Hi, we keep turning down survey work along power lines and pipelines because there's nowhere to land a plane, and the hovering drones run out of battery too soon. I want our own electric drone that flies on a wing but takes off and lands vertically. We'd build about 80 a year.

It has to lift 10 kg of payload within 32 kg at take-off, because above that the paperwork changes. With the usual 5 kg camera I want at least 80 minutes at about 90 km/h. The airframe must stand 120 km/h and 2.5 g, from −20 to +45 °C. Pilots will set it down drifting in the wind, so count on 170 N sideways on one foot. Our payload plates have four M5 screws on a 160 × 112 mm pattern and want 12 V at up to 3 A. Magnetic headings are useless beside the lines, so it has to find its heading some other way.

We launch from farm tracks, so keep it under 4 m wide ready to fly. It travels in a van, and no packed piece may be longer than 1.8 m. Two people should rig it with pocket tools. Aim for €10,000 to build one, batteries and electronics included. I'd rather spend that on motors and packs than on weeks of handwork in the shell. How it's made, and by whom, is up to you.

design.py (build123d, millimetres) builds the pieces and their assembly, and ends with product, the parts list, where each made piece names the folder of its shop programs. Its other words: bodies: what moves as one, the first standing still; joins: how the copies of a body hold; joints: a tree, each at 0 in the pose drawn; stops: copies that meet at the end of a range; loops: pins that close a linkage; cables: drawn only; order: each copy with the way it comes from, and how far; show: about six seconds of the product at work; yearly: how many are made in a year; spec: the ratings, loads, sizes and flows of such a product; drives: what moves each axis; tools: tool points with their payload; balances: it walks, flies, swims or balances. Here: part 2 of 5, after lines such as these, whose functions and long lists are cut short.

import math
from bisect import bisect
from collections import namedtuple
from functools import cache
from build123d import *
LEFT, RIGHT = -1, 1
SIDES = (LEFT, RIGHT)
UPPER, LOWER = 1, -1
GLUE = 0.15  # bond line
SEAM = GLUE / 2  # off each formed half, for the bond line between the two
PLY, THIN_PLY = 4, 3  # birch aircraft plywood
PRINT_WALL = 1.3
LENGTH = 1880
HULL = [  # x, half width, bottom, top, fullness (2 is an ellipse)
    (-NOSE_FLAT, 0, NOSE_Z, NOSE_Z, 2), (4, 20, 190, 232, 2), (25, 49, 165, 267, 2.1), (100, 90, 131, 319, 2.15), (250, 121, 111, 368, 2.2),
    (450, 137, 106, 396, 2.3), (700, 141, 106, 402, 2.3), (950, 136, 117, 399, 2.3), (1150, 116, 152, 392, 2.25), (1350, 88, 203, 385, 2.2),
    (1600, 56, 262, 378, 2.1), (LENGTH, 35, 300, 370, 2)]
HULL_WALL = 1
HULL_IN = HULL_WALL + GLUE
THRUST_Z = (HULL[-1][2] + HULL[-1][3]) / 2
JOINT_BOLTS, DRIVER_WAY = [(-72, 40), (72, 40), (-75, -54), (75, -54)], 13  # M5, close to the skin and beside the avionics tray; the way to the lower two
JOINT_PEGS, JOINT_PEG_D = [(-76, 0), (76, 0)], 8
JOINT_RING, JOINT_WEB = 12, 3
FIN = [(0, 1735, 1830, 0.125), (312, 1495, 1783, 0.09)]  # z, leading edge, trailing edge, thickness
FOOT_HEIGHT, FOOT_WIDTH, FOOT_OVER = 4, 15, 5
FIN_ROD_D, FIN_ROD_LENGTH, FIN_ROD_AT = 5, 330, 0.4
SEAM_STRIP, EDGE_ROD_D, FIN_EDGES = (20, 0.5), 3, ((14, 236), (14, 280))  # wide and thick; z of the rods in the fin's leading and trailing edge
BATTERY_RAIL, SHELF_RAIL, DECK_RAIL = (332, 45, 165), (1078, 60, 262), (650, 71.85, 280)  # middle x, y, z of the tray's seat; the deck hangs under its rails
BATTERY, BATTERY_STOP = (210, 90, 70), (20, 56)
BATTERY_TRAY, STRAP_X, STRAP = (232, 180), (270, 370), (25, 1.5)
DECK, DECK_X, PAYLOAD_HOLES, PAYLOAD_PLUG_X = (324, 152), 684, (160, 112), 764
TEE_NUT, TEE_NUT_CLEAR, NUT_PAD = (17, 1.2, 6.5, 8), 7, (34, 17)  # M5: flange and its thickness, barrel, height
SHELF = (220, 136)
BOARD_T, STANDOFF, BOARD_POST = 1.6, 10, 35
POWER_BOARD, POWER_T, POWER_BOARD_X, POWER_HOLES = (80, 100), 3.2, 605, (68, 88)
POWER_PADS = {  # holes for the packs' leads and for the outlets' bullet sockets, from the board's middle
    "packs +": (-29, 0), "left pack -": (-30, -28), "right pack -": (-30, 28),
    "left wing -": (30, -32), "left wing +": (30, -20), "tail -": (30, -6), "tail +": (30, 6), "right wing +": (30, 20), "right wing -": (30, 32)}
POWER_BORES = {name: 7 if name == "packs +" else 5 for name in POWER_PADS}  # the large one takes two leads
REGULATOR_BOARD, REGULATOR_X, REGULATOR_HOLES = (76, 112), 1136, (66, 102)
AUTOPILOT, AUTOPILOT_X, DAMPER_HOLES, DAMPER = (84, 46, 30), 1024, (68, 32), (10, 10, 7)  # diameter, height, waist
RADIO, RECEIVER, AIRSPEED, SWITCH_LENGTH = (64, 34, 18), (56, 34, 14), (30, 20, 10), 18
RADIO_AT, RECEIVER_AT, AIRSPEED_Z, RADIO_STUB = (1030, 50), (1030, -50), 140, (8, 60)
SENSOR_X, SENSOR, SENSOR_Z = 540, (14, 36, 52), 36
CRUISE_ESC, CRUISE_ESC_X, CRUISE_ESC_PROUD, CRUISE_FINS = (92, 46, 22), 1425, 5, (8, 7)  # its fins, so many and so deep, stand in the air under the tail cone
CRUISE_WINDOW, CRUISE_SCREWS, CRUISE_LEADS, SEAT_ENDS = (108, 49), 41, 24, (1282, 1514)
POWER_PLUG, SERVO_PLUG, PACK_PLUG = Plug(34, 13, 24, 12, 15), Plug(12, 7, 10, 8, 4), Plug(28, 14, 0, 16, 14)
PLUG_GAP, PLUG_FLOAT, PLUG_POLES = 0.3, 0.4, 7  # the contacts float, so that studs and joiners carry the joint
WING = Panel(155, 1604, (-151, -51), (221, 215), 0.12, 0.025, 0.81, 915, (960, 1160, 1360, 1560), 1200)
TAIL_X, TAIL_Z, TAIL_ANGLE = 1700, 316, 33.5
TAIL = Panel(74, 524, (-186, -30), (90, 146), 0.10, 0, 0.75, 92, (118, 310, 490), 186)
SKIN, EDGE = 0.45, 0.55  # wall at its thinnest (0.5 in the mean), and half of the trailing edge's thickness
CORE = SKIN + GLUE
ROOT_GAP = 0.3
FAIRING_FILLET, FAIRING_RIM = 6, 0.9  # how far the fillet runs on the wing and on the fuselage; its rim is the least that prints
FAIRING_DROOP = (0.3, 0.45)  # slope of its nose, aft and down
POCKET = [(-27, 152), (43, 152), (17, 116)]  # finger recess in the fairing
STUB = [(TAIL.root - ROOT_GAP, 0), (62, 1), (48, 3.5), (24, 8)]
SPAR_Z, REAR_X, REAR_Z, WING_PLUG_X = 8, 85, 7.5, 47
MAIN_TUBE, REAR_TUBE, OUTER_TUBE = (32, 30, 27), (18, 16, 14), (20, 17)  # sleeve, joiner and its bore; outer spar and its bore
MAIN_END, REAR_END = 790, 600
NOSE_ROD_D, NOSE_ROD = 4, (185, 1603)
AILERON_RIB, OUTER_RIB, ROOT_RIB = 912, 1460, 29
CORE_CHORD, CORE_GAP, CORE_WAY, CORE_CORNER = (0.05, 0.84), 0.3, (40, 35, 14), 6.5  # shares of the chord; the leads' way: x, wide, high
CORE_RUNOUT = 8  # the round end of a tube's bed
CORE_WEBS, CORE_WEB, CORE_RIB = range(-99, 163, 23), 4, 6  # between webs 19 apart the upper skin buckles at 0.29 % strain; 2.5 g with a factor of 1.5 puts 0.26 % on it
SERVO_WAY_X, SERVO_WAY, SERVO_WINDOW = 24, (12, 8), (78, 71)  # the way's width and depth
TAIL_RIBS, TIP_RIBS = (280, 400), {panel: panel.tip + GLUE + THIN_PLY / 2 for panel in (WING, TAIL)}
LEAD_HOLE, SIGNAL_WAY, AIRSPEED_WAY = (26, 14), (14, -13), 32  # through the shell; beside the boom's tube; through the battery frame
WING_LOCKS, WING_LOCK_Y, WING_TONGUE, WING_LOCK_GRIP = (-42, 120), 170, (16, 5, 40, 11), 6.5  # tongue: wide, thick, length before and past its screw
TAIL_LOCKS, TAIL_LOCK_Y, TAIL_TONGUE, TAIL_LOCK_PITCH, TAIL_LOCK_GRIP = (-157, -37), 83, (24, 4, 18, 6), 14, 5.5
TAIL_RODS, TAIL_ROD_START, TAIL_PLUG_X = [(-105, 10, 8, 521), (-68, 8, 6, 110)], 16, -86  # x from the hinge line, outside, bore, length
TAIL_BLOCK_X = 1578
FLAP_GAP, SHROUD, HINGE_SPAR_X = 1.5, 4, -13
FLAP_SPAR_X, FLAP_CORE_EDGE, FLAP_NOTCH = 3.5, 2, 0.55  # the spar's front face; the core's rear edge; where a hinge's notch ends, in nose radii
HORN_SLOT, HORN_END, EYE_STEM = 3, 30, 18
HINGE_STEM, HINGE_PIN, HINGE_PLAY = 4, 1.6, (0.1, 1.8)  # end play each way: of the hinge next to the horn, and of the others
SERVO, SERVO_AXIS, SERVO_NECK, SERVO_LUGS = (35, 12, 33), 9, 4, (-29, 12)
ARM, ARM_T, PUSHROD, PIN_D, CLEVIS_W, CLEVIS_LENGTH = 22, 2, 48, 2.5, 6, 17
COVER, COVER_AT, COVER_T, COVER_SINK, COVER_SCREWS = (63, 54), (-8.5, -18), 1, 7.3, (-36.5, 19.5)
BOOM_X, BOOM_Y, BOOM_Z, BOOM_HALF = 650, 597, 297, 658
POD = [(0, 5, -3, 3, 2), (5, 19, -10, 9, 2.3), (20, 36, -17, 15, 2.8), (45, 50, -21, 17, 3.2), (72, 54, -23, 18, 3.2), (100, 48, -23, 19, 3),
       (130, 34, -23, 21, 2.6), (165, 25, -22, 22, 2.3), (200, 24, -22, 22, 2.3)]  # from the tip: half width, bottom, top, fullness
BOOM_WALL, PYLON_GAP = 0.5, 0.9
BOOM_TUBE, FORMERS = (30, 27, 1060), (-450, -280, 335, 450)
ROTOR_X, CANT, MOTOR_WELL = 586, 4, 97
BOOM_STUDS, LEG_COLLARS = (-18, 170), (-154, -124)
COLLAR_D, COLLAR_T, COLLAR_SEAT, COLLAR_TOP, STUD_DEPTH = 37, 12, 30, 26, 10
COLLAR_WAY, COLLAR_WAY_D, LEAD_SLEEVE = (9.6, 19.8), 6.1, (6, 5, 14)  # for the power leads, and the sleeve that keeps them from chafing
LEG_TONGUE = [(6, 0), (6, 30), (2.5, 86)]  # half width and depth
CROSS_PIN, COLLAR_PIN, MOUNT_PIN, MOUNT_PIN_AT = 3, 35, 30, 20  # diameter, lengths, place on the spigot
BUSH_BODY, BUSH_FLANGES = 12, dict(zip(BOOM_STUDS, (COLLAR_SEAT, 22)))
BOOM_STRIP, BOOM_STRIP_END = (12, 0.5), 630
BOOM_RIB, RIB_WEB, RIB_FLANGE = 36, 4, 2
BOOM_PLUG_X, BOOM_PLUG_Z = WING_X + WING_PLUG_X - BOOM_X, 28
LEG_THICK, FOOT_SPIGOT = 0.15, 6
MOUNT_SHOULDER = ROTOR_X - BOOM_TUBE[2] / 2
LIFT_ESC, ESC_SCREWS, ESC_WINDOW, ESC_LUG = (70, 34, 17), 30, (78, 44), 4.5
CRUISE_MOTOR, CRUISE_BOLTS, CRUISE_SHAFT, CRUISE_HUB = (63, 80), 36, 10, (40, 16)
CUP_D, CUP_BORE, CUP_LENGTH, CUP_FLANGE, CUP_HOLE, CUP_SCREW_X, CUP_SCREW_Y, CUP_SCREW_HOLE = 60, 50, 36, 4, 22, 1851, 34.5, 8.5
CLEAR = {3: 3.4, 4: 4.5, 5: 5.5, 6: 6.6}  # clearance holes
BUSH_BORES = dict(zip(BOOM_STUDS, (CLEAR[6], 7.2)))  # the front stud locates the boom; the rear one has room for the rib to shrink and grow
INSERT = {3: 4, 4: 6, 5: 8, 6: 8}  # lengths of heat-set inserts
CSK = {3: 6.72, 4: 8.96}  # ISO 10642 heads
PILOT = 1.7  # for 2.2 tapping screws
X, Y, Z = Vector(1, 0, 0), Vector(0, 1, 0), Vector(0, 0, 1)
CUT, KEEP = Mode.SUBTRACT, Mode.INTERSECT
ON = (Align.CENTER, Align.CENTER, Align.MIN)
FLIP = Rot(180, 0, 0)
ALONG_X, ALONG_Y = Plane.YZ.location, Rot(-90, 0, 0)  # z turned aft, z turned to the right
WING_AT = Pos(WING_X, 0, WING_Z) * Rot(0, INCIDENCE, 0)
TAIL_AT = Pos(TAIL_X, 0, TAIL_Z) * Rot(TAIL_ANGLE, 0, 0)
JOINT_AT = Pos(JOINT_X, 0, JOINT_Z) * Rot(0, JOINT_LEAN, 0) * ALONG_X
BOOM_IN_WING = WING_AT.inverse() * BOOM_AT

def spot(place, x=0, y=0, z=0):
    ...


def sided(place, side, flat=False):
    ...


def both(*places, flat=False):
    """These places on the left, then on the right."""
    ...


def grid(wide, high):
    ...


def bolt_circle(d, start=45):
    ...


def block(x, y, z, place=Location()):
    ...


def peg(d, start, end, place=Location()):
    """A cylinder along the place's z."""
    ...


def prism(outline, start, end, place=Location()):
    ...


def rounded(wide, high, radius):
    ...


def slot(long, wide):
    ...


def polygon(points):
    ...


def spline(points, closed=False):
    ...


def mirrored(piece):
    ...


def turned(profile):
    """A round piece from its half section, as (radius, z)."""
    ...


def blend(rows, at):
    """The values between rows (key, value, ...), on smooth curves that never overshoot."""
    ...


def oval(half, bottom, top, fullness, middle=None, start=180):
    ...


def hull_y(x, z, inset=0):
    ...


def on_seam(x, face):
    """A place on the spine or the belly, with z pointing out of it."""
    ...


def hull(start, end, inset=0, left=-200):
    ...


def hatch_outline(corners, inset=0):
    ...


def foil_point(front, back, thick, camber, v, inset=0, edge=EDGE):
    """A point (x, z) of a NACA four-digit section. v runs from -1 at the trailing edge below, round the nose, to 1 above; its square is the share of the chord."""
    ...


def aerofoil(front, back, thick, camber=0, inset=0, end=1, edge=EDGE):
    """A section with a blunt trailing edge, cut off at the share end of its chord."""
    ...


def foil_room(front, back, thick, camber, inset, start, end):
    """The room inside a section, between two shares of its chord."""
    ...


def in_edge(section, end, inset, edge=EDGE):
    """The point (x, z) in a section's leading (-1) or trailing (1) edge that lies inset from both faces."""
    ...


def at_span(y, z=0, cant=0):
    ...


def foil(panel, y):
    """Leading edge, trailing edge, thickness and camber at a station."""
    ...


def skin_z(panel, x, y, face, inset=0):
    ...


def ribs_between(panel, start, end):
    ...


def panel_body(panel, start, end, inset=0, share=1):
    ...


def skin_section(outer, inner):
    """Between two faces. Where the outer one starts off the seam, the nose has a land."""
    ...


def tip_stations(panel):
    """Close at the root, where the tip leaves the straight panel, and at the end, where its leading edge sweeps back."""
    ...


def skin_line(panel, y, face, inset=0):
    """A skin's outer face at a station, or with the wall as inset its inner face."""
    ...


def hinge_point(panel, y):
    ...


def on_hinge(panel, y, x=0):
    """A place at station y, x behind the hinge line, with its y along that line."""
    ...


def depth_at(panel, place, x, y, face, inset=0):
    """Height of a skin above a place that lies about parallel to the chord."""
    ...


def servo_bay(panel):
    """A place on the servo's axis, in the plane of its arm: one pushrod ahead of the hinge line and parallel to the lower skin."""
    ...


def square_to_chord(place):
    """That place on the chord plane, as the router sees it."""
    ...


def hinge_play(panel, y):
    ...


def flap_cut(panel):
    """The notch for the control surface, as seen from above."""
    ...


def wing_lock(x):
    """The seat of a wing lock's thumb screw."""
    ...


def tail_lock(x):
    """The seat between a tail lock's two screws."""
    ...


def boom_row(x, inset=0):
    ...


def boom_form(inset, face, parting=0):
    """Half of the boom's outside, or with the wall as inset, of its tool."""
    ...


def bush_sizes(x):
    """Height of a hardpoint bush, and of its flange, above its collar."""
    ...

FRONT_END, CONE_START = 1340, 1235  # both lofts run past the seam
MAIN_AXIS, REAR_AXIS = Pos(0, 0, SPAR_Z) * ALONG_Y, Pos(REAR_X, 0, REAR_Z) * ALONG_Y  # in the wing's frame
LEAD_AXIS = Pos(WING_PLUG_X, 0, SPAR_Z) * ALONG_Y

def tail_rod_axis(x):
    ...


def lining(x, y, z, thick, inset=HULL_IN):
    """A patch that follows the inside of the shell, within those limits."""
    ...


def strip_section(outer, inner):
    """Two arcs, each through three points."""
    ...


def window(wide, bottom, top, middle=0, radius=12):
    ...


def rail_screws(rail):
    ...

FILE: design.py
def unit_screws(size):
    """The two tapped holes in the base of a small cased unit."""
    return [(-size[0] / 2 + 5, 0), (size[0] / 2 - 5, 0)]


def make_battery_tray():
    with BuildPart() as tray:
        with BuildSketch():
            RectangleRounded(*BATTERY_TRAY, 6)
            with GridLocations(100, 0, 2, 1):
                RectangleRounded(80, 56, 12, mode=CUT)
        extrude(amount=THIN_PLY)
    return tray.part


def make_battery_stop():
    """Keeps the packs against the battery frame."""
    with BuildPart() as stop:
        with BuildSketch():
            RectangleRounded(*BATTERY_STOP, 2)
        extrude(amount=PLY)
    return stop.part


SHELF_SCREWS = ([(AUTOPILOT_X + x, y) for x, y in grid(*DAMPER_HOLES)] + [(REGULATOR_X + x, y) for x, y in grid(*REGULATOR_HOLES)]
                + [(at[0] + x, at[1]) for at, size in ((RADIO_AT, RADIO), (RECEIVER_AT, RECEIVER)) for x, _ in unit_screws(size)])
DECK_SCREWS = [(POWER_BOARD_X + x, y) for x, y in grid(*POWER_HOLES)] + [(SENSOR_X, side * 12) for side in SIDES]
PAYLOAD_BOLTS = [(BOOM_X + x, y) for x, y in grid(*PAYLOAD_HOLES)]


def make_avionics_tray():
    with BuildPart() as tray:
        with BuildSketch():
            RectangleRounded(*SHELF, 6)
            with Locations((REGULATOR_X - SHELF_RAIL[0], 0)):
                RectangleRounded(52, 64, 10, mode=CUT)
            with Locations(*[(x - SHELF_RAIL[0], y) for x, y in SHELF_SCREWS + rail_screws(SHELF_RAIL)]):
                Circle(CLEAR[3] / 2, mode=CUT)
        extrude(amount=THIN_PLY)
    return tray.part


def make_payload_deck():
    """The payload hangs from its four M5 tee nuts, against a flat underside. The deck covers the power board's joints from below."""
    with BuildPart() as deck:
        with BuildSketch():
            RectangleRounded(*DECK, 8)
            with Locations((808 - DECK_X, 0)):
                RectangleRounded(52, 110, 16, mode=CUT)
            with Locations((4, 0)):
                RectangleRounded(52, 72, 16, mode=CUT)
            with Locations(*[(x - DECK_X, y) for x, y in DECK_SCREWS[4:] + rail_screws(DECK_RAIL)]):
                Circle(CLEAR[3] / 2, mode=CUT)
            with Locations(*[(x - DECK_X, y) for x, y in PAYLOAD_BOLTS]):
                Circle(TEE_NUT_CLEAR / 2, mode=CUT)
            with Locations((PAYLOAD_PLUG_X - DECK_X, 0)):
                Rectangle(SERVO_PLUG.wide + 0.2, SERVO_PLUG.high + 0.2, mode=CUT)
        extrude(amount=PLY)
        with Locations(*[Pos(x - DECK_X, y) * FLIP for x, y in DECK_SCREWS[:4]]):
            CounterSinkHole(CLEAR[3] / 2, CSK[3] / 2, counter_sink_angle=90)
    return deck.part


def make_nut_pad():
    """Doubles the deck for a tee nut's prongs."""
    with BuildPart() as pad:
        with BuildSketch():
            RectangleRounded(*NUT_PAD, 4)
            Circle(TEE_NUT[2] / 2, mode=CUT)
        extrude(amount=PLY)
    return pad.part


def make_board(size, thick, holes, wires=()):
    with BuildPart() as board:
        with BuildSketch():
            RectangleRounded(*size, 3)
            with Locations(*grid(*holes)):
                Circle(1.6, mode=CUT)
            for place, d in wires:
                with Locations(place):
                    Circle(d / 2, mode=CUT)
        extrude(amount=thick)
    return board.part


def make_power_board():
    return make_board(POWER_BOARD, POWER_T, POWER_HOLES, zip(POWER_PADS.values(), POWER_BORES.values()))


def make_regulator_board():
    return make_board(REGULATOR_BOARD, BOARD_T, REGULATOR_HOLES)


# ---- Inside the tail cone

FIN_ROD_ENDS = [Vector(front + FIN_ROD_AT * (back - front), 0, z) for z, front, back, _ in FIN]
FIN_ROD_PLACE = Plane(FIN_ROD_ENDS[0], Y, FIN_ROD_ENDS[1] - FIN_ROD_ENDS[0]).location * Pos(0, 0, 8)


CRUISE_ESC_AT = on_seam(CRUISE_ESC_X, LOWER) * Pos(0, 0, CRUISE_ESC_PROUD - CRUISE_ESC[2])


def fin_edge(end, z):
    """On the axis of the rod in the fin's leading (-1) or trailing (1) edge."""
    front, back, thick = blend(FIN, z)
    return Vector(in_edge((front, back - 2, thick, 0), end, HULL_IN + EDGE_ROD_D / 2 + 0.1 * (end < 0), 2)[0], 0, z)


def make_controller_seat():
    """A well in the belly for the cruise controller, which goes in from outside. Its flange laps the seam from the joint ring to the frame."""
    long, wide, _ = CRUISE_ESC
    screws = [CRUISE_ESC_AT * Pos(end * CRUISE_SCREWS, 0) for end in (-1, 1)]
    with BuildPart() as seat:
        add(lining(SEAT_ENDS, (-45, 45), (180, 275), PRINT_WALL))
        with BuildSketch(Plane(CRUISE_ESC_AT).offset(-10)):
            RectangleRounded(long + 36, wide + 32, 14)
            Rectangle(4 * long, SEAM_STRIP[0])
        extrude(amount=40, mode=KEEP)
        with BuildPart():
            add(prism(rounded(long + 4, wide + 4, 5), -1.6, 30, CRUISE_ESC_AT))
            add([peg(9, -7, 0, place) for place in screws])
            add(hull(CRUISE_ESC_X - long, CRUISE_ESC_X + long, HULL_IN + PRINT_WALL / 2), mode=KEEP)
        add(prism(rounded(long + 0.8, wide + 0.8, 3.4), 0, 30, CRUISE_ESC_AT), mode=CUT)
        add([prism(rounded(14, 28, 4), -3, 1, CRUISE_ESC_AT * Pos(end * CRUISE_LEADS, 0)) for end in (-1, 1)], mode=CUT)
        add([hole for place in screws for hole in (peg(4, -INSERT[3], 1, place), peg(CLEAR[3], -8, 0, place))], mode=CUT)
    return seat.part


def make_tail_joint_ring():
    with BuildPart() as ring:
        add(hull(CONE_START, FRONT_END + 10, HULL_IN))
        add(block((-150, 150), (-150, 150), (0, JOINT_RING), JOINT_AT), mode=KEEP)
        with BuildPart(mode=CUT):
            add(hull(CONE_START - 2, FRONT_END + 12, HULL_IN + 1.6))
            add(block((-150, 150), (-150, 150), (JOINT_WEB, JOINT_RING + 1), JOINT_AT), mode=KEEP)
            add([peg(13, 0, JOINT_RING - 0.5, JOINT_AT * Pos(*at)) for at in JOINT_BOLTS], mode=CUT)
            add([block((0, 40), (-1.5, 1.5), (0, JOINT_RING - 2), JOINT_AT * Pos(x, y) * Rot(0, 0, math.degrees(math.atan2(y, x)))) for x, y in JOINT_BOLTS], mode=CUT)  # ribs to the rim
            add(prism(rounded(POWER_PLUG.wide + 4, POWER_PLUG.high + 4, 2), 0, 10, JOINT_AT), mode=CUT)
        with BuildSketch(Plane(JOINT_AT).offset(-1)):
            Rectangle(POWER_PLUG.wide + 0.2, POWER_PLUG.high + 0.2)
            with Locations((0, 49)):
                RectangleRounded(70, 58, 12)
            with Locations((0, -30)):
                RectangleRounded(110, 24, 10)
            with Locations((0, -71)):
                RectangleRounded(76, 34, 12)
        extrude(amount=JOINT_RING + 2, mode=CUT)
        for at in JOINT_BOLTS:
            add([peg(6, 0, INSERT[5], JOINT_AT * Pos(*at)), peg(CLEAR[5], 0, JOINT_RING, JOINT_AT * Pos(*at))], mode=CUT)
        r = JOINT_PEG_D / 2
        add([turned([(0, -7), (r - 1, -7), (r, -6), (r, 1), (0, 1)]).moved(JOINT_AT * Pos(*at)) for at in JOINT_PEGS])
    return ring.part


def make_tail_block():
    """A bulkhead with the sockets of the tail rods and of the fin rod."""
    with BuildPart() as bulkhead:
        with BuildPart():
            add(block((TAIL_BLOCK_X, TAIL_BLOCK_X + 3), (-80, 80), (240, 400)))
            with BuildSketch(Plane.YZ.offset(TAIL_BLOCK_X)):
                with Locations((0, TAIL_Z + 36)):
                    RectangleRounded(44, 30, 10)
                with Locations((0, TAIL_Z - 24)):
                    RectangleRounded(64, 32, 12)
            extrude(amount=3, mode=CUT)
        for side in SIDES:
            add(block((TAIL_BLOCK_X + 1 - TAIL_X, -48), (-70, 70), (-1.2, 1.2), sided(TAIL_AT, side)) & block((1500, 1700), sorted((0, 80 * side)), (240, 400)))
            add([peg(d + 5, -3, 70, sided(TAIL_AT * tail_rod_axis(x), side)) for x, d, *_ in TAIL_RODS])
        add(peg(FIN_ROD_D + 5, FIN_ROD_LENGTH - 20, FIN_ROD_LENGTH + 17, FIN_ROD_PLACE))
        add(hull(TAIL_BLOCK_X - 5, TAIL_X, HULL_IN), mode=KEEP)
        for side in SIDES:
            add([peg(d + 0.2, -0.5, 80, sided(TAIL_AT * tail_rod_axis(x), side)) for x, d, *_ in TAIL_RODS], mode=CUT)
            add(peg(12, 14, 80, sided(TAIL_AT * tail_rod_axis(TAIL_PLUG_X), side)), mode=CUT)
        add(peg(FIN_ROD_D + 0.2, FIN_ROD_LENGTH - 21, FIN_ROD_LENGTH + 0.5, FIN_ROD_PLACE), mode=CUT)
    return bulkhead.part


def make_tail_end_ring():
    """The cylindrical seat of the motor cup."""
    with BuildPart() as ring:
        add(hull(LENGTH - CUP_LENGTH - 2, LENGTH, HULL_IN))
        with BuildSketch(Plane.YZ.offset(LENGTH)):
            with Locations((0, THRUST_Z)):
                Circle(CUP_D / 2 + 0.15)
        extrude(amount=-2 * CUP_LENGTH, mode=CUT)
        for place in both(Pos(CUP_SCREW_X, CUP_SCREW_Y, THRUST_Z) * ALONG_Y):
            add([peg(CUP_SCREW_HOLE, 0, 6, place), peg(CLEAR[4], -8, 0, place)], mode=CUT)
    return ring.part


def make_motor_cup():
    """Carries the cruise motor; z points aft from the end of the tail cone."""
    r, rim = CUP_D / 2, HULL[-1][1]
    with BuildPart() as cup:
        add(turned([(CUP_HOLE / 2, 0), (CUP_BORE / 2, 0), (CUP_BORE / 2, -CUP_LENGTH), (r - 1, -CUP_LENGTH), (r, 1 - CUP_LENGTH), (r, 0), (rim, 0),
                    (rim, CUP_FLANGE), (CUP_HOLE / 2, CUP_FLANGE)]))
        with Locations(*bolt_circle(CRUISE_BOLTS)):
            Cylinder(CLEAR[4] / 2, CUP_FLANGE, align=ON, mode=CUT)
        with Locations((0, 0, CUP_SCREW_X - LENGTH)):
            Cylinder(2, CUP_D + 2, rotation=(0, 90, 0), mode=CUT)  # M4
    return cup.part


def foot(row, thick, wall):
    """A skid strip with a spigot that closes the end of a leg or of the fin."""
    _, front, back = row
    with BuildPart() as strip:
        with BuildSketch():
            with Locations(((front + back) / 2, 0)):
                SlotOverall(back - front + 2 * FOOT_OVER, FOOT_WIDTH)
        extrude(amount=FOOT_HEIGHT)
        chamfer(strip.edges().group_by(Axis.Z)[0], 1)
        add(prism(Face(foil_room(front, back, thick, 0, wall + 0.3, 0.12, 0.55)), FOOT_HEIGHT - 1, FOOT_HEIGHT + FOOT_SPIGOT))
    return strip.part


def make_fin_foot():
    with BuildPart() as strip:
        add(foot((0, FIN[0][1] - 3, FIN[0][2] - 1), FIN[0][3], HULL_WALL))
        add(peg(FIN_ROD_D + 0.2, -0.2, 20, FIN_ROD_PLACE), mode=CUT)
    return strip.part


# ======== Wing and tail panels ========

def skin_holes(panel, face):
    """Openings that the router cuts in a skin: (place, wide, high, corner radius)."""
    round_hole = lambda place, d: (square_to_chord(place), d, d, d / 2)
    holes = []
    if face == LOWER:
        holes.append((square_to_chord(servo_bay(panel) * Pos(*COVER_AT, -COVER_SINK)), COVER[0] + 1, COVER[1] + 1, 5))
    if panel == WING:
        for x in BOOM_STUDS:
            height, flange = bush_sizes(x)
            holes.append(round_hole(BOOM_IN_WING * Pos(x, 0, COLLAR_TOP + (height if face == UPPER else flange)), (BUSH_BODY if face == UPPER else BUSH_FLANGES[x]) + 0.6))
        if face == UPPER:
            holes += [round_hole(wing_lock(x), 12.6) for x in WING_LOCKS]
        else:
            holes.append((square_to_chord(BOOM_IN_WING * Pos(BOOM_PLUG_X, 0, BOOM_PLUG_Z)), POWER_PLUG.wide + 2, POWER_PLUG.high + 2, 2))
    elif face == UPPER:
        holes += [round_hole(tail_lock(x) * Pos(way * TAIL_LOCK_PITCH / 2, 0), 6.5) for x in TAIL_LOCKS for way in (-1, 1)]
    return holes


@cache
def skin(panel, face):
    """One half of a wing with its winglet, or of a tail panel with its tip."""
    section = lambda y: skin_section(skin_line(panel, y, face), skin_line(panel, y, face, SKIN)).moved(at_span(y))
    straight = Solid.make_loft([section(y) for y in ribs_between(panel, panel.root, panel.tip)], ruled=True)
    with BuildPart() as shell:
        add(straight.fuse(Solid.make_loft([section(y) for y in tip_stations(panel)])))
        with BuildSketch():
            add(hatch_outline(tuple(flap_cut(panel))))
            for place, wide, high, radius in skin_holes(panel, face):
                with Locations(place):
                    Circle(radius) if wide == 2 * radius else RectangleRounded(wide, high, radius)
        extrude(amount=50, both=True, mode=CUT)
    return shell.part


def handed(piece, side):
    return piece if side == RIGHT else mirrored(piece)


def make_wing_skin(side, face):
    return handed(skin(WING, face), side)


def make_tail_skin(side, face):
    return handed(skin(TAIL, face), side)


def nose_rod_at(y):
    return Vector(foil(WING, y)[0] + CORE + NOSE_ROD_D / 2, y, 0.2)


def panel_edge(panel, end, y):
    """On the axis of the rod in a leading (-1) or trailing (1) edge."""
    x, z = in_edge(foil(panel, y), end, CORE + EDGE_ROD_D / 2 + 0.05 * (end < 0))
    return Vector(x, y, z)


def on_chord(y, share):
    front, back, *_ = foil(WING, y)
    return front + share * (back - front), y


CORE_SPANS = {"inner": (WING.root + ROOT_RIB + CORE_GAP, BOOM_Y - BOOM_RIB / 2 - CORE_GAP), "outer": (BOOM_Y + BOOM_RIB / 2 + CORE_GAP, OUTER_RIB - THIN_PLY / 2 - CORE_GAP)}
SERVO_MIDDLE, SERVO_INLET = spot(servo_bay(WING), *COVER_AT), spot(servo_bay(WING), -16, -52)
SERVO_NOTCH = [SERVO_MIDDLE.Y + way * SERVO_WINDOW[1] / 2 for way in (-1, 1)]
SERVO_RUN = [(SERVO_WAY_X + 4.5, CORE_SPANS["outer"][0] - 10), (SERVO_WAY_X + 4.5, SERVO_INLET.Y - 90), (SERVO_INLET.X, SERVO_INLET.Y - 20), (SERVO_INLET.X, SERVO_INLET.Y + 12)]


def core_rows(bay):
    """A core's stretches: from, to, x of the rear edge at a station, rows of windows. The edge clears the hinge spar and the servo."""
    (start, end), step = CORE_SPANS[bay], AILERON_RIB - THIN_PLY / 2 - CORE_GAP
    full, short = lambda y: on_chord(y, CORE_CHORD[1])[0], lambda y: on_hinge(WING, y, HINGE_SPAR_X - PLY - 0.5).position.X
    if bay == "inner":
        return [(start, end, full, 3)]
    return [(start, step, full, 2), (step, SERVO_NOTCH[0], short, 2), (*SERVO_NOTCH, lambda y: SERVO_MIDDLE.X - SERVO_WINDOW[0] / 2, 1), (SERVO_NOTCH[1], end, short, 2)]


def core_windows(bay):
    """The corners of each window."""
    front, windows = lambda y: on_chord(y, CORE_CHORD[0])[0], []
    for start, end, back, count in core_rows(bay):
        rims = [CORE_RIB if y in CORE_SPANS[bay] or count > 1 and (y in SERVO_NOTCH or y == end) else 0 for y in (start, end)]
        pitch = (end - start - sum(rims) + CORE_RIB) / count
        for k in range(count):
            ends = (start + rims[0] + k * pitch, start + rims[0] + (k + 1) * pitch - CORE_RIB)
            webs = [x for x in CORE_WEBS if all(front(y) + 22 < x < back(y) - 22 for y in ends)]
            first, last = webs[0] - CORE_WEBS.step, webs[-1] + CORE_WEBS.step  # the rims fill what lies beyond, so that no window is wider than the rest
            lines = [[max(front(y) + CORE_WEB / 2, first) for y in ends], *[[x, x] for x in webs], [min(back(y) - CORE_WEB / 2, last) for y in ends]]
            windows += [[(a[0] + CORE_WEB / 2, ends[0]), (b[0] - CORE_WEB / 2, ends[0]), (b[1] - CORE_WEB / 2, ends[1]), (a[1] + CORE_WEB / 2, ends[1])] for a, b in zip(lines, lines[1:])]
    return windows


@cache
def core_plan(bay):
    """A core as seen from above: a lattice of webs along the span, and of ribs that bear on the spar."""
    start, end = CORE_SPANS[bay]
    rear = [(back(y), y) for a, b, back, _ in core_rows(bay) for y in (a, b)]
    with BuildSketch() as plan:
        add(polygon([on_chord(start, CORE_CHORD[0]), *rear, on_chord(end, CORE_CHORD[0])]))
        for corner in map(min, zip(rear[1::2], rear[2::2])):
            fillet(plan.vertices().sort_by_distance((*corner, 0))[0], CORE_CORNER)
        add([face.fillet_2d(CORE_CORNER, face.vertices()) for face in map(polygon, core_windows(bay))], mode=CUT)
    return plan.sketch.face()


def core_bores(bay):
    """The tubes' beds, as (x, z, diameter, from, to)."""
    (start, end), step = CORE_SPANS[bay], MAIN_END + 10
    if bay == "inner":
        return [(0, SPAR_Z, MAIN_TUBE[0] + 2 * GLUE, start - 1, end + 1), (REAR_X, REAR_Z, REAR_TUBE[0] + 2 * GLUE, start - 1, end + 1)]
    return [(0, SPAR_Z, MAIN_TUBE[0] + 2 * GLUE, start - 1, step), (0, SPAR_Z, OUTER_TUBE[0] + 2 * GLUE, step, end + 1)]


@cache
def core(bay, face):
    """Half of a foam core, parted at the spar's axis. It beds the skin against buckling and carries its lift to the spar."""
    start, end = CORE_SPANS[bay]
    with BuildPart() as foam:
        add(Solid.make_loft([foil_room(*foil(WING, y), CORE, CORE_CHORD[0] - 0.02, CORE_CHORD[1] + 0.02).moved(at_span(y)) for y in (start - 2, end + 2)], ruled=True))
        add(prism(core_plan(bay), *sorted((SPAR_Z + face * SEAM, 40 * face))), mode=KEEP)
        for x, z, d, a, b in core_bores(bay):
            bed = peg(d, a, b + CORE_RUNOUT)
            add(bed.fillet(CORE_RUNOUT, bed.edges().sort_by(Axis.Z)[-1:]).moved(Pos(x, 0, z) * ALONG_Y), mode=CUT)
        if bay == "inner":
            x, wide, high = CORE_WAY
            add(block((x - wide / 2, x + wide / 2), (start - 1, end + 1), (SPAR_Z - high / 2, SPAR_Z + high / 2)), mode=CUT)
        elif face == LOWER:
            with BuildSketch(Plane.XY.offset(SPAR_Z)):
                SlotArc(Wire.make_polygon([(*point, 0) for point in SERVO_RUN], close=False), SERVO_WAY[0])
            extrude(amount=-SERVO_WAY[1], mode=CUT)
    return foam.part


def make_wing_core(side, bay, face):
    return handed(core(bay, face), side)


def tubes_through(panel, y):
    """Spars that cross a rib, as (x, z, diameter)."""
    if panel == TAIL:
        x, d, *_ = TAIL_RODS[0]
        return [(on_hinge(TAIL, y, x).position.X, 0, d)]
    return [(0, SPAR_Z, OUTER_TUBE[0])]

def rib_outline(panel, y, start, end):
    faces = (y - THIN_PLY / 2, y + THIN_PLY / 2)
    along = [start + (end - start) * (k / 14) ** 1.6 for k in range(15)]
    upper, lower = ([(x, face * min(face * skin_z(panel, x, at, face, CORE) for at in faces)) for x in along] for face in (UPPER, LOWER))
    return Face(Wire([spline(lower), Edge.make_line(lower[-1], upper[-1]), spline(upper[::-1]), Edge.make_line(upper[0], lower[0])]))


def rib(panel, y):
    """A plywood rib. Its x and y are the panel's x and z. At the tip it runs on, and closes the side of the control surface's notch."""
    front = foil(panel, y)[0]
    start = nose_rod_at(y).X + NOSE_ROD_D / 2 + 0.3 if panel == WING else panel_edge(panel, -1, y).X + EDGE_ROD_D / 2 + 1
    end = min(on_hinge(panel, y + way * THIN_PLY / 2, HINGE_SPAR_X - PLY / 2).position.X for way in (-1, 1)) - GLUE
    tubes = tubes_through(panel, y)
    with BuildPart() as plate:
        with BuildSketch():
            add(rib_outline(panel, y, start, panel_edge(panel, 1, y).X if y > panel.tip else end))
            for x, z, d in tubes:
                with Locations((x, z)):
                    Circle(d / 2 + 0.1, mode=CUT) if panel == WING else SlotOverall(d + 0.9, d + 0.2, mode=CUT)  # the tail's rod crosses at a slant
            bays = [(front + 26, -24), (20, 67), (75, end - 12)] if panel == WING else [(tubes[0][0] + 14, end - 10)]
            for a, b in bays:
                top, bottom = (face * min(face * skin_z(panel, x, y, face) for x in (a + 3, b - 3)) - face * 5.5 for face in (UPPER, LOWER))
                if b - a > 18 and top - bottom > 6:
                    window(b - a, bottom, top, (a + b) / 2, min(top - bottom, b - a) * 0.4)
        extrude(amount=THIN_PLY / 2, both=True)
    return plate.part


def make_outer_wing_rib():
    return rib(WING, OUTER_RIB)


def make_tip_rib(panel):
    return rib(panel, TIP_RIBS[panel])


def make_aileron_rib():
    """Closes the side of the aileron's notch."""
    with BuildPart() as plate:
        with BuildSketch():
            add(rib_outline(WING, AILERON_RIB, on_hinge(WING, AILERON_RIB, HINGE_SPAR_X - PLY / 2).position.X, panel_edge(WING, 1, AILERON_RIB).X))
        extrude(amount=THIN_PLY / 2, both=True)
    return plate.part


def make_tail_rib(y):
    return rib(TAIL, y)


def hinge_spar_place(panel):
    return on_hinge(panel, panel.flap, HINGE_SPAR_X) * ALONG_X


def hinge_spar(panel):
    """Closes the panel ahead of the control surface and holds its hinges."""
    place = on_hinge(panel, panel.flap, HINGE_SPAR_X)
    along = lambda y, x: (place.inverse() * on_hinge(panel, y, x)).position.Y
    ends = (1, along(panel.tip - 1, HINGE_SPAR_X))
    height = lambda s, face: face * min(face * depth_at(panel, place, x, s, face, CORE) for x in (-PLY / 2, PLY / 2))
    with BuildPart() as spar:
        with BuildSketch():
            add(polygon([(s, height(s, LOWER)) for s in ends] + [(s, height(s, UPPER)) for s in ends[::-1]]))
            with Locations(*[(along(y, 0), 0) for y in panel.hinges]):
                Circle(HINGE_STEM / 2 + 0.1, mode=CUT)
        extrude(amount=PLY / 2, both=True)
    return spar.part


def make_wing_hinge_spar():
    return hinge_spar(WING)


def make_tail_hinge_spar():
    return hinge_spar(TAIL)


def make_spar_ring():
    """Centres the outer spar in the wing's sleeve."""
    with BuildPart() as ring:
        with BuildSketch():
            Circle(MAIN_TUBE[1] / 2 - 0.1)
            Circle(OUTER_TUBE[0] / 2 + 0.1, mode=CUT)
        extrude(amount=PLY / 2, both=True)
    return ring.part


def plug_pocket(plug, start, end, place, wall=0.1):
    return block((-plug.wide / 2 - wall, plug.wide / 2 + wall), (-plug.high / 2 - wall, plug.high / 2 + wall), (start, end), place)


def tongue_slot(tongue, seat, grip, wall):
    wide, thick, before, past = tongue
    return block((-wide / 2 - wall, wide / 2 + wall), (-before - wall, past + wall), (-grip - thick - wall, -grip + (wall if wall > 1 else 0)), seat)


ROOT_PLUG = Pos(0, WING.root - ROOT_GAP, 0) * LEAD_AXIS
TAIL_PLUG = on_hinge(TAIL, TAIL.root + 1.5, TAIL_PLUG_X) * ALONG_Y


def on_stub(v, y, inset=0):
    """A point of the root's section, run on to the station y. Its nose droops and draws back toward the fuselage."""
    x, z = foil_point(*foil(WING, WING.root), v, inset)
    droop = (WING.root - ROOT_GAP - y) * (1 - v * v) ** 4
    return Vector(min(x, WING.back[0]) + FAIRING_DROOP[0] * droop, y, z - FAIRING_DROOP[1] * droop)


def fillet_line(v):
    """Points across the fillet at one place of the root's section: from the wing to the fuselage, and on under its skin."""
    def on_shell(y, grow=0):
        point = spot(WING_AT, *on_stub(v, y, -grow))
        return spot(WING_AT.inverse(), point.X, hull_y(round(point.X, 2), point.Z, -GLUE - FAIRING_RIM), point.Z)

    y = WING.root
    for _ in range(8):
        y = on_shell(y).Y
    corner = on_shell(y)
    start, end = on_stub(v, y + FAIRING_FILLET), on_shell(y, FAIRING_FILLET / (on_shell(y, 1) - corner).length)
    along = (end - corner).normalized()
    inward = (along * along.Y - Y).normalized()
    return [start * (1 - t) ** 2 + corner * 2 * t * (1 - t) + end * t * t for t in (0, 0.25, 0.5, 0.75, 1)] + [end + inward * 3]


def ring_wire(points):
    return Wire([spline(points), Edge.make_line(points[-1], points[0])])


def fairing_body():
    """The root's section runs on to the fuselage, and meets it in a tight fillet."""
    around = [k / 24 for k in range(-24, 25)]
    rings = list(zip(*map(fillet_line, around)))
    wires = [ring_wire(ring) for ring in ([on_stub(v, WING.root - ROOT_GAP) for v in around], *rings, [Vector(p.X, 50, p.Z) for p in rings[-1]])]
    skins = [Shell.make_loft(wires[:2], ruled=True), Shell.make_loft(wires[1:6]), Shell.make_loft(wires[5:], ruled=True)]
    return Solid(Shell([Face(wires[0]), *[face for part in skins for face in part.faces()], Face(wires[-1])])).fix()


@cache
def wing_fairing():
    with BuildPart() as fairing:
        add(fairing_body())
        with BuildPart(mode=CUT):  # hollow, round the bosses
            add(Solid.make_loft([ring_wire([on_stub(k / 25, y, 1.3) for k in range(-24, 25)]) for y in (WING.root - ROOT_GAP - 2, 85)], ruled=True))
            for tube, axis in ((MAIN_TUBE, MAIN_AXIS), (REAR_TUBE, REAR_AXIS)):
                add([peg(tube[0] + 4, 0, 160, axis), block((-tube[0] / 4, tube[0] / 4), (-60, 60), (0, 160), axis)], mode=CUT)
            add(plug_pocket(POWER_PLUG, -14, 1, ROOT_PLUG, 1.6), mode=CUT)
            add([tongue_slot(WING_TONGUE, wing_lock(x) * Pos(0, 0, up), WING_LOCK_GRIP, 2) for x in WING_LOCKS for up in (0, 6)], mode=CUT)
            add(prism(polygon([(x + 0.2 * (x - 11), y + 0.2 * (y - 140)) for x, y in POCKET]), SPAR_Z + MAIN_TUBE[0] / 2, 60), mode=CUT)
        add(prism(polygon(POCKET), SPAR_Z + MAIN_TUBE[0] / 2 + 1.6, 60), mode=CUT)
        add(peg(6, SPAR_Z + MAIN_TUBE[0] / 2 + 1, SPAR_Z + MAIN_TUBE[0] / 2 + 5, Pos(POCKET[2][0] - 2, 134)))
        add([peg(MAIN_TUBE[0] + 0.2, 0, 160, MAIN_AXIS), peg(REAR_TUBE[0] + 0.2, 0, 160, REAR_AXIS)], mode=CUT)
        add(plug_pocket(POWER_PLUG, -36, 1, ROOT_PLUG), mode=CUT)
        add([tongue_slot(WING_TONGUE, wing_lock(x), WING_LOCK_GRIP, 0.15) for x in WING_LOCKS], mode=CUT)
        add(hull(480, 920, -GLUE).moved(WING_AT.inverse()), mode=CUT)
    return fairing.part


def make_wing_fairing(side):
    return handed(wing_fairing(), side)


def beside_flanges(start, end, flanges):
    """What is pocketed out of a printed rib between two stations: all but its flanges, between two values of x, and the sleeves' bosses that tie them."""
    with BuildPart() as pocket:
        add(block((-200, 240), (start, end), (-40, 50)))
        with BuildPart(mode=CUT):
            add(block(flanges, (start - 1, end + 1), (-41, 51)))
            add(Solid.make_loft([foil_room(*foil(WING, y), CORE + RIB_FLANGE, 0.1, 0.9).moved(at_span(y)) for y in (start - 2, end + 2)], ruled=True), mode=CUT)
        for tube, axis in ((MAIN_TUBE, MAIN_AXIS), (REAR_TUBE, REAR_AXIS)):
            add([peg(tube[0] + 4, start - 1, end + 1, axis), block((-tube[0] / 4, tube[0] / 4), (-60, 60), (start - 1, end + 1), axis)], mode=CUT)
    return pocket.part


@cache
def wing_root_rib():
    """Closes the wing's root, carries its plug and locks, and passes its twist to the two joiners."""
    with BuildPart() as root:
        add(panel_body(WING, WING.root, WING.root + ROOT_RIB, CORE, 0.96))
        with BuildPart(mode=CUT):
            add(beside_flanges(WING.root + RIB_WEB, WING.root + 40, WING_LOCKS))
            add(plug_pocket(POWER_PLUG, 0, 11, ROOT_PLUG, 1.6), mode=CUT)
            add([block((-10.5, 10.5), (-20, 13.5), (-WING_LOCK_GRIP - WING_TONGUE[1] - 3, 5), wing_lock(x)) for x in WING_LOCKS], mode=CUT)
        add([peg(12, -4, 0, wing_lock(x)) for x in WING_LOCKS])
        add([peg(MAIN_TUBE[0] + 0.2, 0, 200, MAIN_AXIS), peg(REAR_TUBE[0] + 0.2, 0, 200, REAR_AXIS)], mode=CUT)
        add(plug_pocket(POWER_PLUG, -1, 20, ROOT_PLUG), mode=CUT)
        for x in WING_LOCKS:
            add([tongue_slot(WING_TONGUE, wing_lock(x), WING_LOCK_GRIP, 0.4), peg(CLEAR[4], -16, 1, wing_lock(x))], mode=CUT)
    return root.part


def make_wing_root_rib(side):
    return handed(wing_root_rib(), side)


BOOM_SOCKET = BOOM_IN_WING * Pos(BOOM_PLUG_X, 0, BOOM_PLUG_Z + PLUG_GAP) * FLIP


@cache
def boom_rib():
    """An I-beam that takes the boom's load from the two bushes to both sleeves. Its web forks round the socket."""
    near, far = BOOM_Y - BOOM_RIB / 2, BOOM_Y + BOOM_RIB / 2
    studs = [BOOM_IN_WING * Pos(x, 0, COLLAR_TOP) for x in BOOM_STUDS]
    with BuildPart() as beam:
        add(panel_body(WING, near, far, CORE, 0.92))
        add(block((-200, foil(WING, near)[0] + 9), (near - 1, far + 1), (-40, 50)), mode=CUT)
        with BuildPart(mode=CUT):
            add(beside_flanges(near - 1, far + 1, [stud.position.X + end * (BUSH_FLANGES[x] / 2 + 3) for x, stud, end in zip(BOOM_STUDS, studs, (-1, 1))]))
            add(block((-210, 250), (BOOM_Y - RIB_WEB / 2, BOOM_Y + RIB_WEB / 2), (-50, 60)), mode=CUT)
            for x, stud in zip(BOOM_STUDS, studs):
                add([peg(BUSH_BODY + 8, -10, 60, stud), peg(BUSH_FLANGES[x] + 4, -10, bush_sizes(x)[1] + 3, stud)], mode=CUT)
            add(plug_pocket(POWER_PLUG, -50, 10, BOOM_SOCKET, RIB_WEB), mode=CUT)
        add([peg(MAIN_TUBE[0] + 0.2, 0, 700, MAIN_AXIS), peg(REAR_TUBE[0] + 0.2, 0, REAR_END + 0.2, REAR_AXIS)], mode=CUT)
        add(prism(rounded(LEAD_HOLE[0] - 2, 9, 4), near - 1, BOOM_Y, LEAD_AXIS), mode=CUT)
        add(peg(5, near - 1, far + 1, Pos(SERVO_WAY_X, 0, SPAR_Z - SERVO_WAY[1] / 2) * ALONG_Y), mode=CUT)
        add(plug_pocket(POWER_PLUG, -POWER_PLUG.socket - GLUE, 8, BOOM_SOCKET), mode=CUT)
        for x, stud in zip(BOOM_STUDS, studs):
            add([peg(BUSH_BODY + 0.2, -10, 60, stud), peg(BUSH_FLANGES[x] + 0.3, -10, bush_sizes(x)[1], stud)], mode=CUT)
    return beam.part


def make_boom_rib(side):
    return handed(boom_rib(), side)


def make_hardpoint_bush(x):
    """Potted through the wing; the boom's stud clamps it between collar and nut, and its flange keeps the boom from rolling."""
    height, flange = bush_sizes(x)
    bore, r = BUSH_BORES[x] / 2, BUSH_BODY / 2
    return turned([(bore, 0), (BUSH_FLANGES[x] / 2, 0), (BUSH_FLANGES[x] / 2, flange), (r, flange), (r, height - 0.5), (r - 0.5, height), (bore, height)])


def tongue(size, holes, d):
    wide, thick, before, past = size
    with BuildPart() as plate:
        with BuildSketch():
            with Locations((0, (past - before) / 2)):
                Rectangle(wide, before + past)
            chamfer(vertices().group_by(Axis.Y)[-1], 2)  # lead-in
            with Locations(*[(x, 0) for x in holes]):
                Circle(d / 2, mode=CUT)  # tapped
        extrude(amount=thick / 2, both=True)
    return plate.part


def make_wing_tongue():
    return tongue(WING_TONGUE, [0], 4)


def make_tail_tongue():
    return tongue(TAIL_TONGUE, [-TAIL_LOCK_PITCH / 2, TAIL_LOCK_PITCH / 2], 3)


@cache
def tail_stub():
    with BuildPart() as stub:
        add(Solid.make_loft([aerofoil(*foil(TAIL, y), -grow).moved(at_span(y)) for y, grow in STUB]))
        with BuildPart(mode=CUT):  # hollow, round the bosses
            add(Solid.make_loft([foil_room(*foil(TAIL, y), 1.3 - grow, 0.3, 0.88).moved(at_span(y - 2)) for y, grow in STUB]))
            add([peg(d + 4, -10, 80, tail_rod_axis(x)) for x, d, *_ in TAIL_RODS], mode=CUT)
            add(plug_pocket(SERVO_PLUG, -10, 2, TAIL_PLUG, 1.5), mode=CUT)
            add([tongue_slot(TAIL_TONGUE, tail_lock(x), TAIL_LOCK_GRIP, 1.6) for x in TAIL_LOCKS], mode=CUT)
        add([peg(d + 0.2, -20, 80, tail_rod_axis(x)) for x, d, *_ in TAIL_RODS], mode=CUT)
        add(plug_pocket(SERVO_PLUG, -30, 2, TAIL_PLUG), mode=CUT)
        add([tongue_slot(TAIL_TONGUE, tail_lock(x), TAIL_LOCK_GRIP, 0.15) for x in TAIL_LOCKS], mode=CUT)
        add(hull(1470, 1820, -GLUE).moved(TAIL_AT.inverse()), mode=CUT)
    return stub.part


def make_tail_stub(side):
    return handed(tail_stub(), side)


@cache
def tail_root_rib():
    """Closes the tail panel's root and takes its two locks."""
    with BuildPart() as root:
        add(panel_body(TAIL, TAIL.root, TAIL.flap, CORE, 0.96))
        with BuildPart(mode=CUT):
            add(block((-220, on_hinge(TAIL, TAIL.flap, HINGE_SPAR_X - PLY).position.X), (TAIL.root + 2, TAIL.flap + 1), (-30, 30)))
            add([peg(d + 4, 0, 90, tail_rod_axis(x)) for x, d, *_ in TAIL_RODS], mode=CUT)
            add(plug_pocket(SERVO_PLUG, -4, 8, TAIL_PLUG, 1.5), mode=CUT)
            add([block((-14.5, 14.5), (-20, 20), (-TAIL_LOCK_GRIP - TAIL_TONGUE[1] - 3, 9), tail_lock(x)) for x in TAIL_LOCKS], mode=CUT)
        add([peg(d + 0.2, 0, 100, tail_rod_axis(x)) for x, d, *_ in TAIL_RODS], mode=CUT)
        add(plug_pocket(SERVO_PLUG, -6, 20, TAIL_PLUG), mode=CUT)
        for x in TAIL_LOCKS:
            add(tongue_slot(TAIL_TONGUE, tail_lock(x), TAIL_LOCK_GRIP, 0.4), mode=CUT)
            for place in (tail_lock(x) * Pos(way * TAIL_LOCK_PITCH / 2, 0) for way in (-1, 1)):
                add([peg(6.5, 0, 9, place), peg(CLEAR[3], -14, 0, place)], mode=CUT)
    return root.part


def make_tail_root_rib(side):
    return handed(tail_root_rib(), side)


@cache
def servo_frame(panel):
    """Bonded between the skins round the servo's window."""
    bay = servo_bay(panel)
    y = spot(bay, *COVER_AT).Y
    centre, floor = bay * Pos(*COVER_AT), COVER_T - COVER_SINK
    lug_y = -SERVO_NECK - SERVO[2] / 2
    pocket = (SERVO[0] + 14, SERVO[2] + 12)
    with BuildPart() as frame:
        add(prism(rounded(COVER[0] + 9, COVER[1] + 9, 7), -15, floor + 2.2, centre))
        add(prism(rounded(pocket[0] + 2.4, pocket[1] + 2.4, 3), -15, 35, centre))
        add([peg(6, -15, 3, bay * Pos(x, COVER_AT[1])) for x in COVER_SCREWS])
        add(prism(rounded(*pocket, 2), -16, 36, centre), mode=CUT)
        for x, way in zip(SERVO_LUGS, (-1, 1)):
            add(block(sorted((x - way * 2.7, x + way * 4.6)), (lug_y - 4, lug_y + 4), (1, 8.5), bay))
        add(panel_body(panel, y - 50, y + 50, CORE, 0.9), mode=KEEP)
        add(prism(rounded(COVER[0] + 0.8, COVER[1] + 0.8, 5), -16, floor, centre), mode=CUT)
        add([peg(PILOT, -8, 1, bay * Pos(x, COVER_AT[1])) for x in COVER_SCREWS], mode=CUT)
        add([peg(PILOT, 0, 7, bay * Pos(x, lug_y)) for x in SERVO_LUGS], mode=CUT)
        add(peg(8, -50, -30, bay * Pos(-16, 0, 1) * ALONG_Y), mode=CUT)  # servo lead
    return frame.part


def make_aileron_servo_frame(side):
    return handed(servo_frame(WING), side)


def make_tail_servo_frame(side):
    return handed(servo_frame(TAIL), side)


def make_servo_cover():
    with BuildPart() as cover:
        with BuildSketch():
            with Locations(COVER_AT):
                RectangleRounded(*COVER, 4.5)
            SlotOverall(20, ARM_T + 1.6, mode=CUT)
            with Locations(*[(x, COVER_AT[1]) for x in COVER_SCREWS]):
                Circle(1.2, mode=CUT)
        extrude(amount=COVER_T / 2, both=True)
    return cover.part


# ---- Control surfaces

# Each is a sandwich in one length: two moulded skins on a foam core
# Its frame has y on the hinge line and x toward the trailing edge.

FLAP_CORE_X = FLAP_SPAR_X + THIN_PLY + GLUE
HORN_FOOT = [(FLAP_CORE_X + 0.3, -9), (FLAP_CORE_X + 0.3, 4.5), (HORN_END, 1), (HORN_END, -4)]  # x and z from the hinge line
HORN_ASIDE = (HORN_SLOT - ARM_T) / 2 - GLUE  # the horn lies against its slot's inner wall, and thickened adhesive fills the rest


@cache
def flap_place(panel):
    hinge = on_hinge(panel, panel.flap)
    edge = spot(hinge.inverse(), foil(panel, panel.flap)[1], panel.flap)
    return hinge * Rot(0, math.degrees(math.atan2(-edge.Z, edge.X)), 0)


def on_flap(panel, y):
    """The hinge line's place at a station, in the surface's frame."""
    return Pos((flap_place(panel).inverse() * on_hinge(panel, y)).position)


@cache
def flap_plan(panel):
    """The corners of the surface from the hinge line aft: inner front, inner rear, outer rear, outer front."""
    inner, outer = ([hinge_point(panel, y), Vector(foil(panel, y)[1], y)] for y in (panel.flap + FLAP_GAP, panel.tip - FLAP_GAP))
    return [spot(flap_place(panel).inverse(), *corner) for corner in inner + outer[::-1]]


def flap_chord(panel, s):
    _, a, b, _ = flap_plan(panel)
    return a.X + (b.X - a.X) * (s - a.Y) / (b.Y - a.Y)


@cache
def flap_wedge(panel):
    """The angle of each face to the chord, in radians: the faces run on from the panel's."""
    y = (panel.flap + panel.tip) / 2
    return math.atan2(depth_at(panel, on_hinge(panel, y), 0, 0, UPPER) - EDGE, flap_chord(panel, on_flap(panel, y).position.Y))


def flap_radius(panel, s):
    return flap_chord(panel, s) * math.sin(flap_wedge(panel)) + EDGE * math.cos(flap_wedge(panel))


def flap_z(panel, x, s, inset=0):
    return (flap_radius(panel, s) - inset - x * math.sin(flap_wedge(panel))) / math.cos(flap_wedge(panel))


def flap_half(panel, face, inset=0, past=0):
    """Half of the surface's body, run out past both ends: a round nose about the hinge line, and a flat face to the trailing edge."""
    def section(s):
        r, back = flap_radius(panel, s) - inset, flap_chord(panel, s) + past
        nose = [(r * math.cos(a), face * r * math.sin(a)) for a in (math.pi, 0.75 * math.pi, math.pi / 2 - flap_wedge(panel))]
        rest = [nose[2], (back, face * flap_z(panel, back, s, inset)), (back, -face), (-r, -face), nose[0]]
        return Wire([Edge.make_three_point_arc(*nose), *Wire.make_polygon(rest, close=False).edges()]).moved(at_span(s))

    return Solid.make_loft([section(s) for s in (-25, flap_plan(panel)[3].Y + 15)], ruled=True)


def flap_outline(panel):
    """The surface's plan between its ends, run out ahead of the nose."""
    a, b, c, d = flap_plan(panel)
    return [tuple(p)[:2] for p in (a + (a - b).normalized() * 15, b, c, d + (d - c).normalized() * 15)]


def flap_holes(panel, face):
    """Notches for the hinges in a skin's nose, and the horn's slot: (place, wide, high, corner radius)."""
    at = lambda y: on_flap(panel, y).position.Y
    holes = [(Pos(-FLAP_NOTCH * flap_radius(panel, at(y)) - 5, at(y)), 10, 5.6 + 4 * hinge_play(panel, y), HORN_SLOT / 2) for y in panel.hinges]
    slot_ends = (FLAP_CORE_X - 1, HORN_END + 2)
    return holes + [(Pos(sum(slot_ends) / 2, at(panel.servo) + HORN_ASIDE), slot_ends[1] - slot_ends[0], HORN_SLOT, HORN_SLOT / 2 - 0.001)] * (face == LOWER)


@cache
def flap_skin(panel, face):
    with BuildPart() as shell:
        add(flap_half(panel, face, past=1))
        add(flap_half(panel, face, SKIN, 2), mode=CUT)
        add(prism(polygon(flap_outline(panel)), *sorted((face * SEAM, face * 20))), mode=KEEP)
        with BuildSketch():
            for place, wide, high, radius in flap_holes(panel, face):
                with Locations(place):
                    RectangleRounded(wide, high, radius)
        extrude(amount=20, both=True, mode=CUT)
    return shell.part


def make_flap_skin(panel, side, face):
    return handed(flap_skin(panel, face), side)


def make_flap_spar(panel):
    """Its x and y are the surface's y and z."""
    ends = (flap_plan(panel)[0].Y + FLAP_GAP, flap_plan(panel)[3].Y - FLAP_GAP)
    half = [(s, flap_z(panel, FLAP_SPAR_X + THIN_PLY, s, SKIN + SEAM)) for s in ends]
    with BuildPart() as spar:
        with BuildSketch():
            add(polygon([(s, -z) for s, z in half] + half[::-1]))
            with Locations(*[(on_flap(panel, y).position.Y, 0) for y in panel.hinges]):
                Circle(HINGE_STEM / 2 + 0.1, mode=CUT)
        extrude(amount=THIN_PLY / 2, both=True)
    return spar.part


def flap_core_section(panel, s):
    """Corners (x, z) of the core's lower face, then of its upper face."""
    front = flap_z(panel, FLAP_CORE_X, s, CORE)
    back = FLAP_CORE_X + (front - FLAP_CORE_EDGE / 2) / math.tan(flap_wedge(panel))
    return [(FLAP_CORE_X, -front), (back, -FLAP_CORE_EDGE / 2), (back, FLAP_CORE_EDGE / 2), (FLAP_CORE_X, front)]


@cache
def flap_core_place(panel):
    """On the core's lower face, on which it is routed."""
    a, b, c = (Vector(x, s, z) for s, k in ((0, 0), (0, 1), (400, 0)) for x, z in [flap_core_section(panel, s)[k]])
    return Plane(a, b - a, (b - a).cross(c - a)).location


def flap_core_plan(panel):
    """The core's outline on its lower face, run out ahead of it."""
    a, b, c, d = flap_plan(panel)
    on_face = lambda p, q, k, x: tuple(spot(flap_core_place(panel).inverse(), x, p.Y + (q.Y - p.Y) * x / q.X, flap_core_section(panel, p.Y)[k][1]))[:2]
    return [on_face(a, b, 0, 0), on_face(a, b, 1, flap_core_section(panel, b.Y)[1][0] - 0.5), on_face(d, c, 1, flap_core_section(panel, c.Y)[1][0] - 0.5), on_face(d, c, 0, 0)]


def flap_core_slot(panel):
    """The horn's slot on the core's lower face: its station, and the middle of its round end."""
    end = spot(flap_core_place(panel).inverse() * on_flap(panel, panel.servo), HORN_END)
    return end.Y + HORN_ASIDE, end.X + 1


@cache
def flap_core(panel):
    flat, (s, end) = flap_core_place(panel).inverse(), flap_core_slot(panel)
    with BuildPart() as foam:
        add(Solid.make_loft([polygon(flap_core_section(panel, at)).outer_wire().moved(flat * at_span(at)) for at in (-25, flap_plan(panel)[3].Y + 15)], ruled=True))
        add(prism(polygon(flap_core_plan(panel)), -1, 30), mode=KEEP)
        add(prism(slot(2 * end + HORN_SLOT, HORN_SLOT), -1, 30, Pos(0, s)), mode=CUT)
        add([peg(HINGE_STEM + 0.2, 0, EYE_STEM + 2, flat * on_flap(panel, y) * ALONG_X) for y in panel.hinges], mode=CUT)
    return foam.part


def make_flap_core(panel, side):
    return handed(flap_core(panel), side)


def make_control_horn():
    with BuildPart() as horn:
        with BuildSketch():
            add(polygon([(1.9, -2.9 - ARM), *HORN_FOOT[::-1], (-2.8, 2.1 - ARM)]))
            with Locations((0, -ARM)):
                Circle(3.6)
                Circle(PIN_D / 2 + 0.025, mode=CUT)
        extrude(amount=ARM_T / 2, both=True)
    return horn.part


# ======== Booms ========

def boom_holes(face):
    """Openings that the router cuts in a boom shell: (x, wide, high, corner radius)."""
    if face == UPPER:
        return ([(end * ROTOR_X, MOTOR_WELL, MOTOR_WELL, MOTOR_WELL / 2) for end in (-1, 1)] + [(x, d + 3, d + 3, (d + 3) / 2) for x, d in BUSH_FLANGES.items()]
                + [(BOOM_PLUG_X, POWER_PLUG.wide + 2, POWER_PLUG.high + 2, 2)])
    return [(end * ROTOR_X, *ESC_WINDOW, 6) for end in (-1, 1)] + [(x, COLLAR_T + 2, 2 * LEG_TONGUE[0][0] + 2, 2) for x in LEG_COLLARS]


def make_boom_shell(face):
    with BuildPart() as shell:
        add(boom_form(0, face, SEAM))
        add(boom_form(BOOM_WALL, face, -1), mode=CUT)
        with BuildSketch():
            for x, wide, high, radius in boom_holes(face):
                with Locations((x, 0)):
                    Circle(radius) if wide == 2 * radius else RectangleRounded(wide, high, radius)
        extrude(amount=50, both=True, mode=CUT)
    return shell.part


def make_boom_strip():
    """A flat strip, sprung to the curve of the right seam and bonded half to each shell."""
    wide, thick = BOOM_STRIP

    def across_seam(x, inset):
        half, bottom, top, n = boom_row(-abs(x), inset)
        return [Vector(x, half * (1 - abs(z / high) ** n) ** (1 / n), z) for z, high in ((-wide / 2, bottom), (0, top), (wide / 2, min(top, POD[-1][3] - inset)))]

    half = [0, 120, 240, 340, 400, 435, *range(458, BOOM_STRIP_END - 6, 12), BOOM_STRIP_END]
    inset = BOOM_WALL + GLUE
    with BuildPart() as strip:
        add(Solid.make_loft([strip_section(across_seam(x, inset), across_seam(x, inset + thick)) for x in [-x for x in half[:0:-1]] + half]))
    return strip.part


def mount_place(end):
    """On a lift motor's axis, in the boom's frame; x points into the tube."""
    return Pos(end * ROTOR_X, 0) * Rot(-CANT, 0, 0) * Rot(0, 0, 90 + 90 * end)


COLLAR_PINS = [Pos(x, 0) * ALONG_Y for x in (*BOOM_STUDS, *LEG_COLLARS, BOOM_PLUG_X)]
MOUNT_PIN_AXIS = Pos(MOUNT_SHOULDER + MOUNT_PIN_AT, 0) * ALONG_Y


def make_boom_tube(side):
    """Its cross holes place and clock the collars and the plug, and set the motors' cant. They are drilled in one jig, outside this shop."""
    with BuildPart() as tube:
        add(make_tube(*BOOM_TUBE).moved(Pos(-BOOM_TUBE[2] / 2, 0) * ALONG_X))
        add([peg(CROSS_PIN, -20, 20, place) for place in COLLAR_PINS + [mount_place(end) * MOUNT_PIN_AXIS for end in (-1, 1)]], mode=CUT)
    return handed(tube.part, side)


def make_boom_former():
    """Holds the shells on the tube; its notches pass the leads and the seam strips."""
    with BuildPart() as former:
        with BuildSketch():
            add(Face(oval(*boom_row(FORMERS[0], BOOM_WALL + GLUE), middle=0)))
            Circle(BOOM_TUBE[0] / 2 + 0.1, mode=CUT)
            with Locations((0, BOOM_TUBE[0] / 2 + 8)):
                Rectangle(22, 20, mode=CUT)
            with Locations((0, SIGNAL_WAY[1])), GridLocations(2 * SIGNAL_WAY[0], 0, 2, 1):
                Circle(1.75, mode=CUT)
            with GridLocations(2 * POD[-1][1], 0, 2, 1):
                Rectangle(4.8, BOOM_STRIP[0] + 0.6, mode=CUT)
        extrude(amount=PLY / 2, both=True)
    return former.part


def collar(lug):
    """A ring that is bonded and pinned on the boom's tube, with a lug given as (half width, height)."""
    with BuildPart() as ring:
        with BuildSketch() as outline:
            Circle(COLLAR_D / 2)
            add(polygon(lug + [(-half, high) for half, high in lug[::-1]]))
            fillet(outline.vertices().filter_by(lambda v: 0 < v.Y < COLLAR_D / 2), 3)
            Circle(BOOM_TUBE[0] / 2 + GLUE, mode=CUT)
        extrude(amount=COLLAR_T / 2, both=True)
        add(peg(CROSS_PIN, -COLLAR_D, COLLAR_D, ALONG_X), mode=CUT)
    return ring.part


def make_boom_collar():
    """Its wide seat takes an M6 stud and bears on the wing's bush."""
    with BuildPart() as seat:
        add(collar([(COLLAR_SEAT / 2, 0), (COLLAR_SEAT / 2, COLLAR_TOP)]))
        add(peg(6, 5, COLLAR_TOP, ALONG_Y), mode=CUT)  # M6
        with Locations(*[(side * COLLAR_WAY[0], COLLAR_WAY[1]) for side in SIDES]):
            Cylinder(COLLAR_WAY_D / 2, COLLAR_T, mode=CUT)
    return seat.part


def make_leg_collar():
    """Its tongue is bonded in the leg and takes the side load of a landing."""
    return collar(LEG_TONGUE)
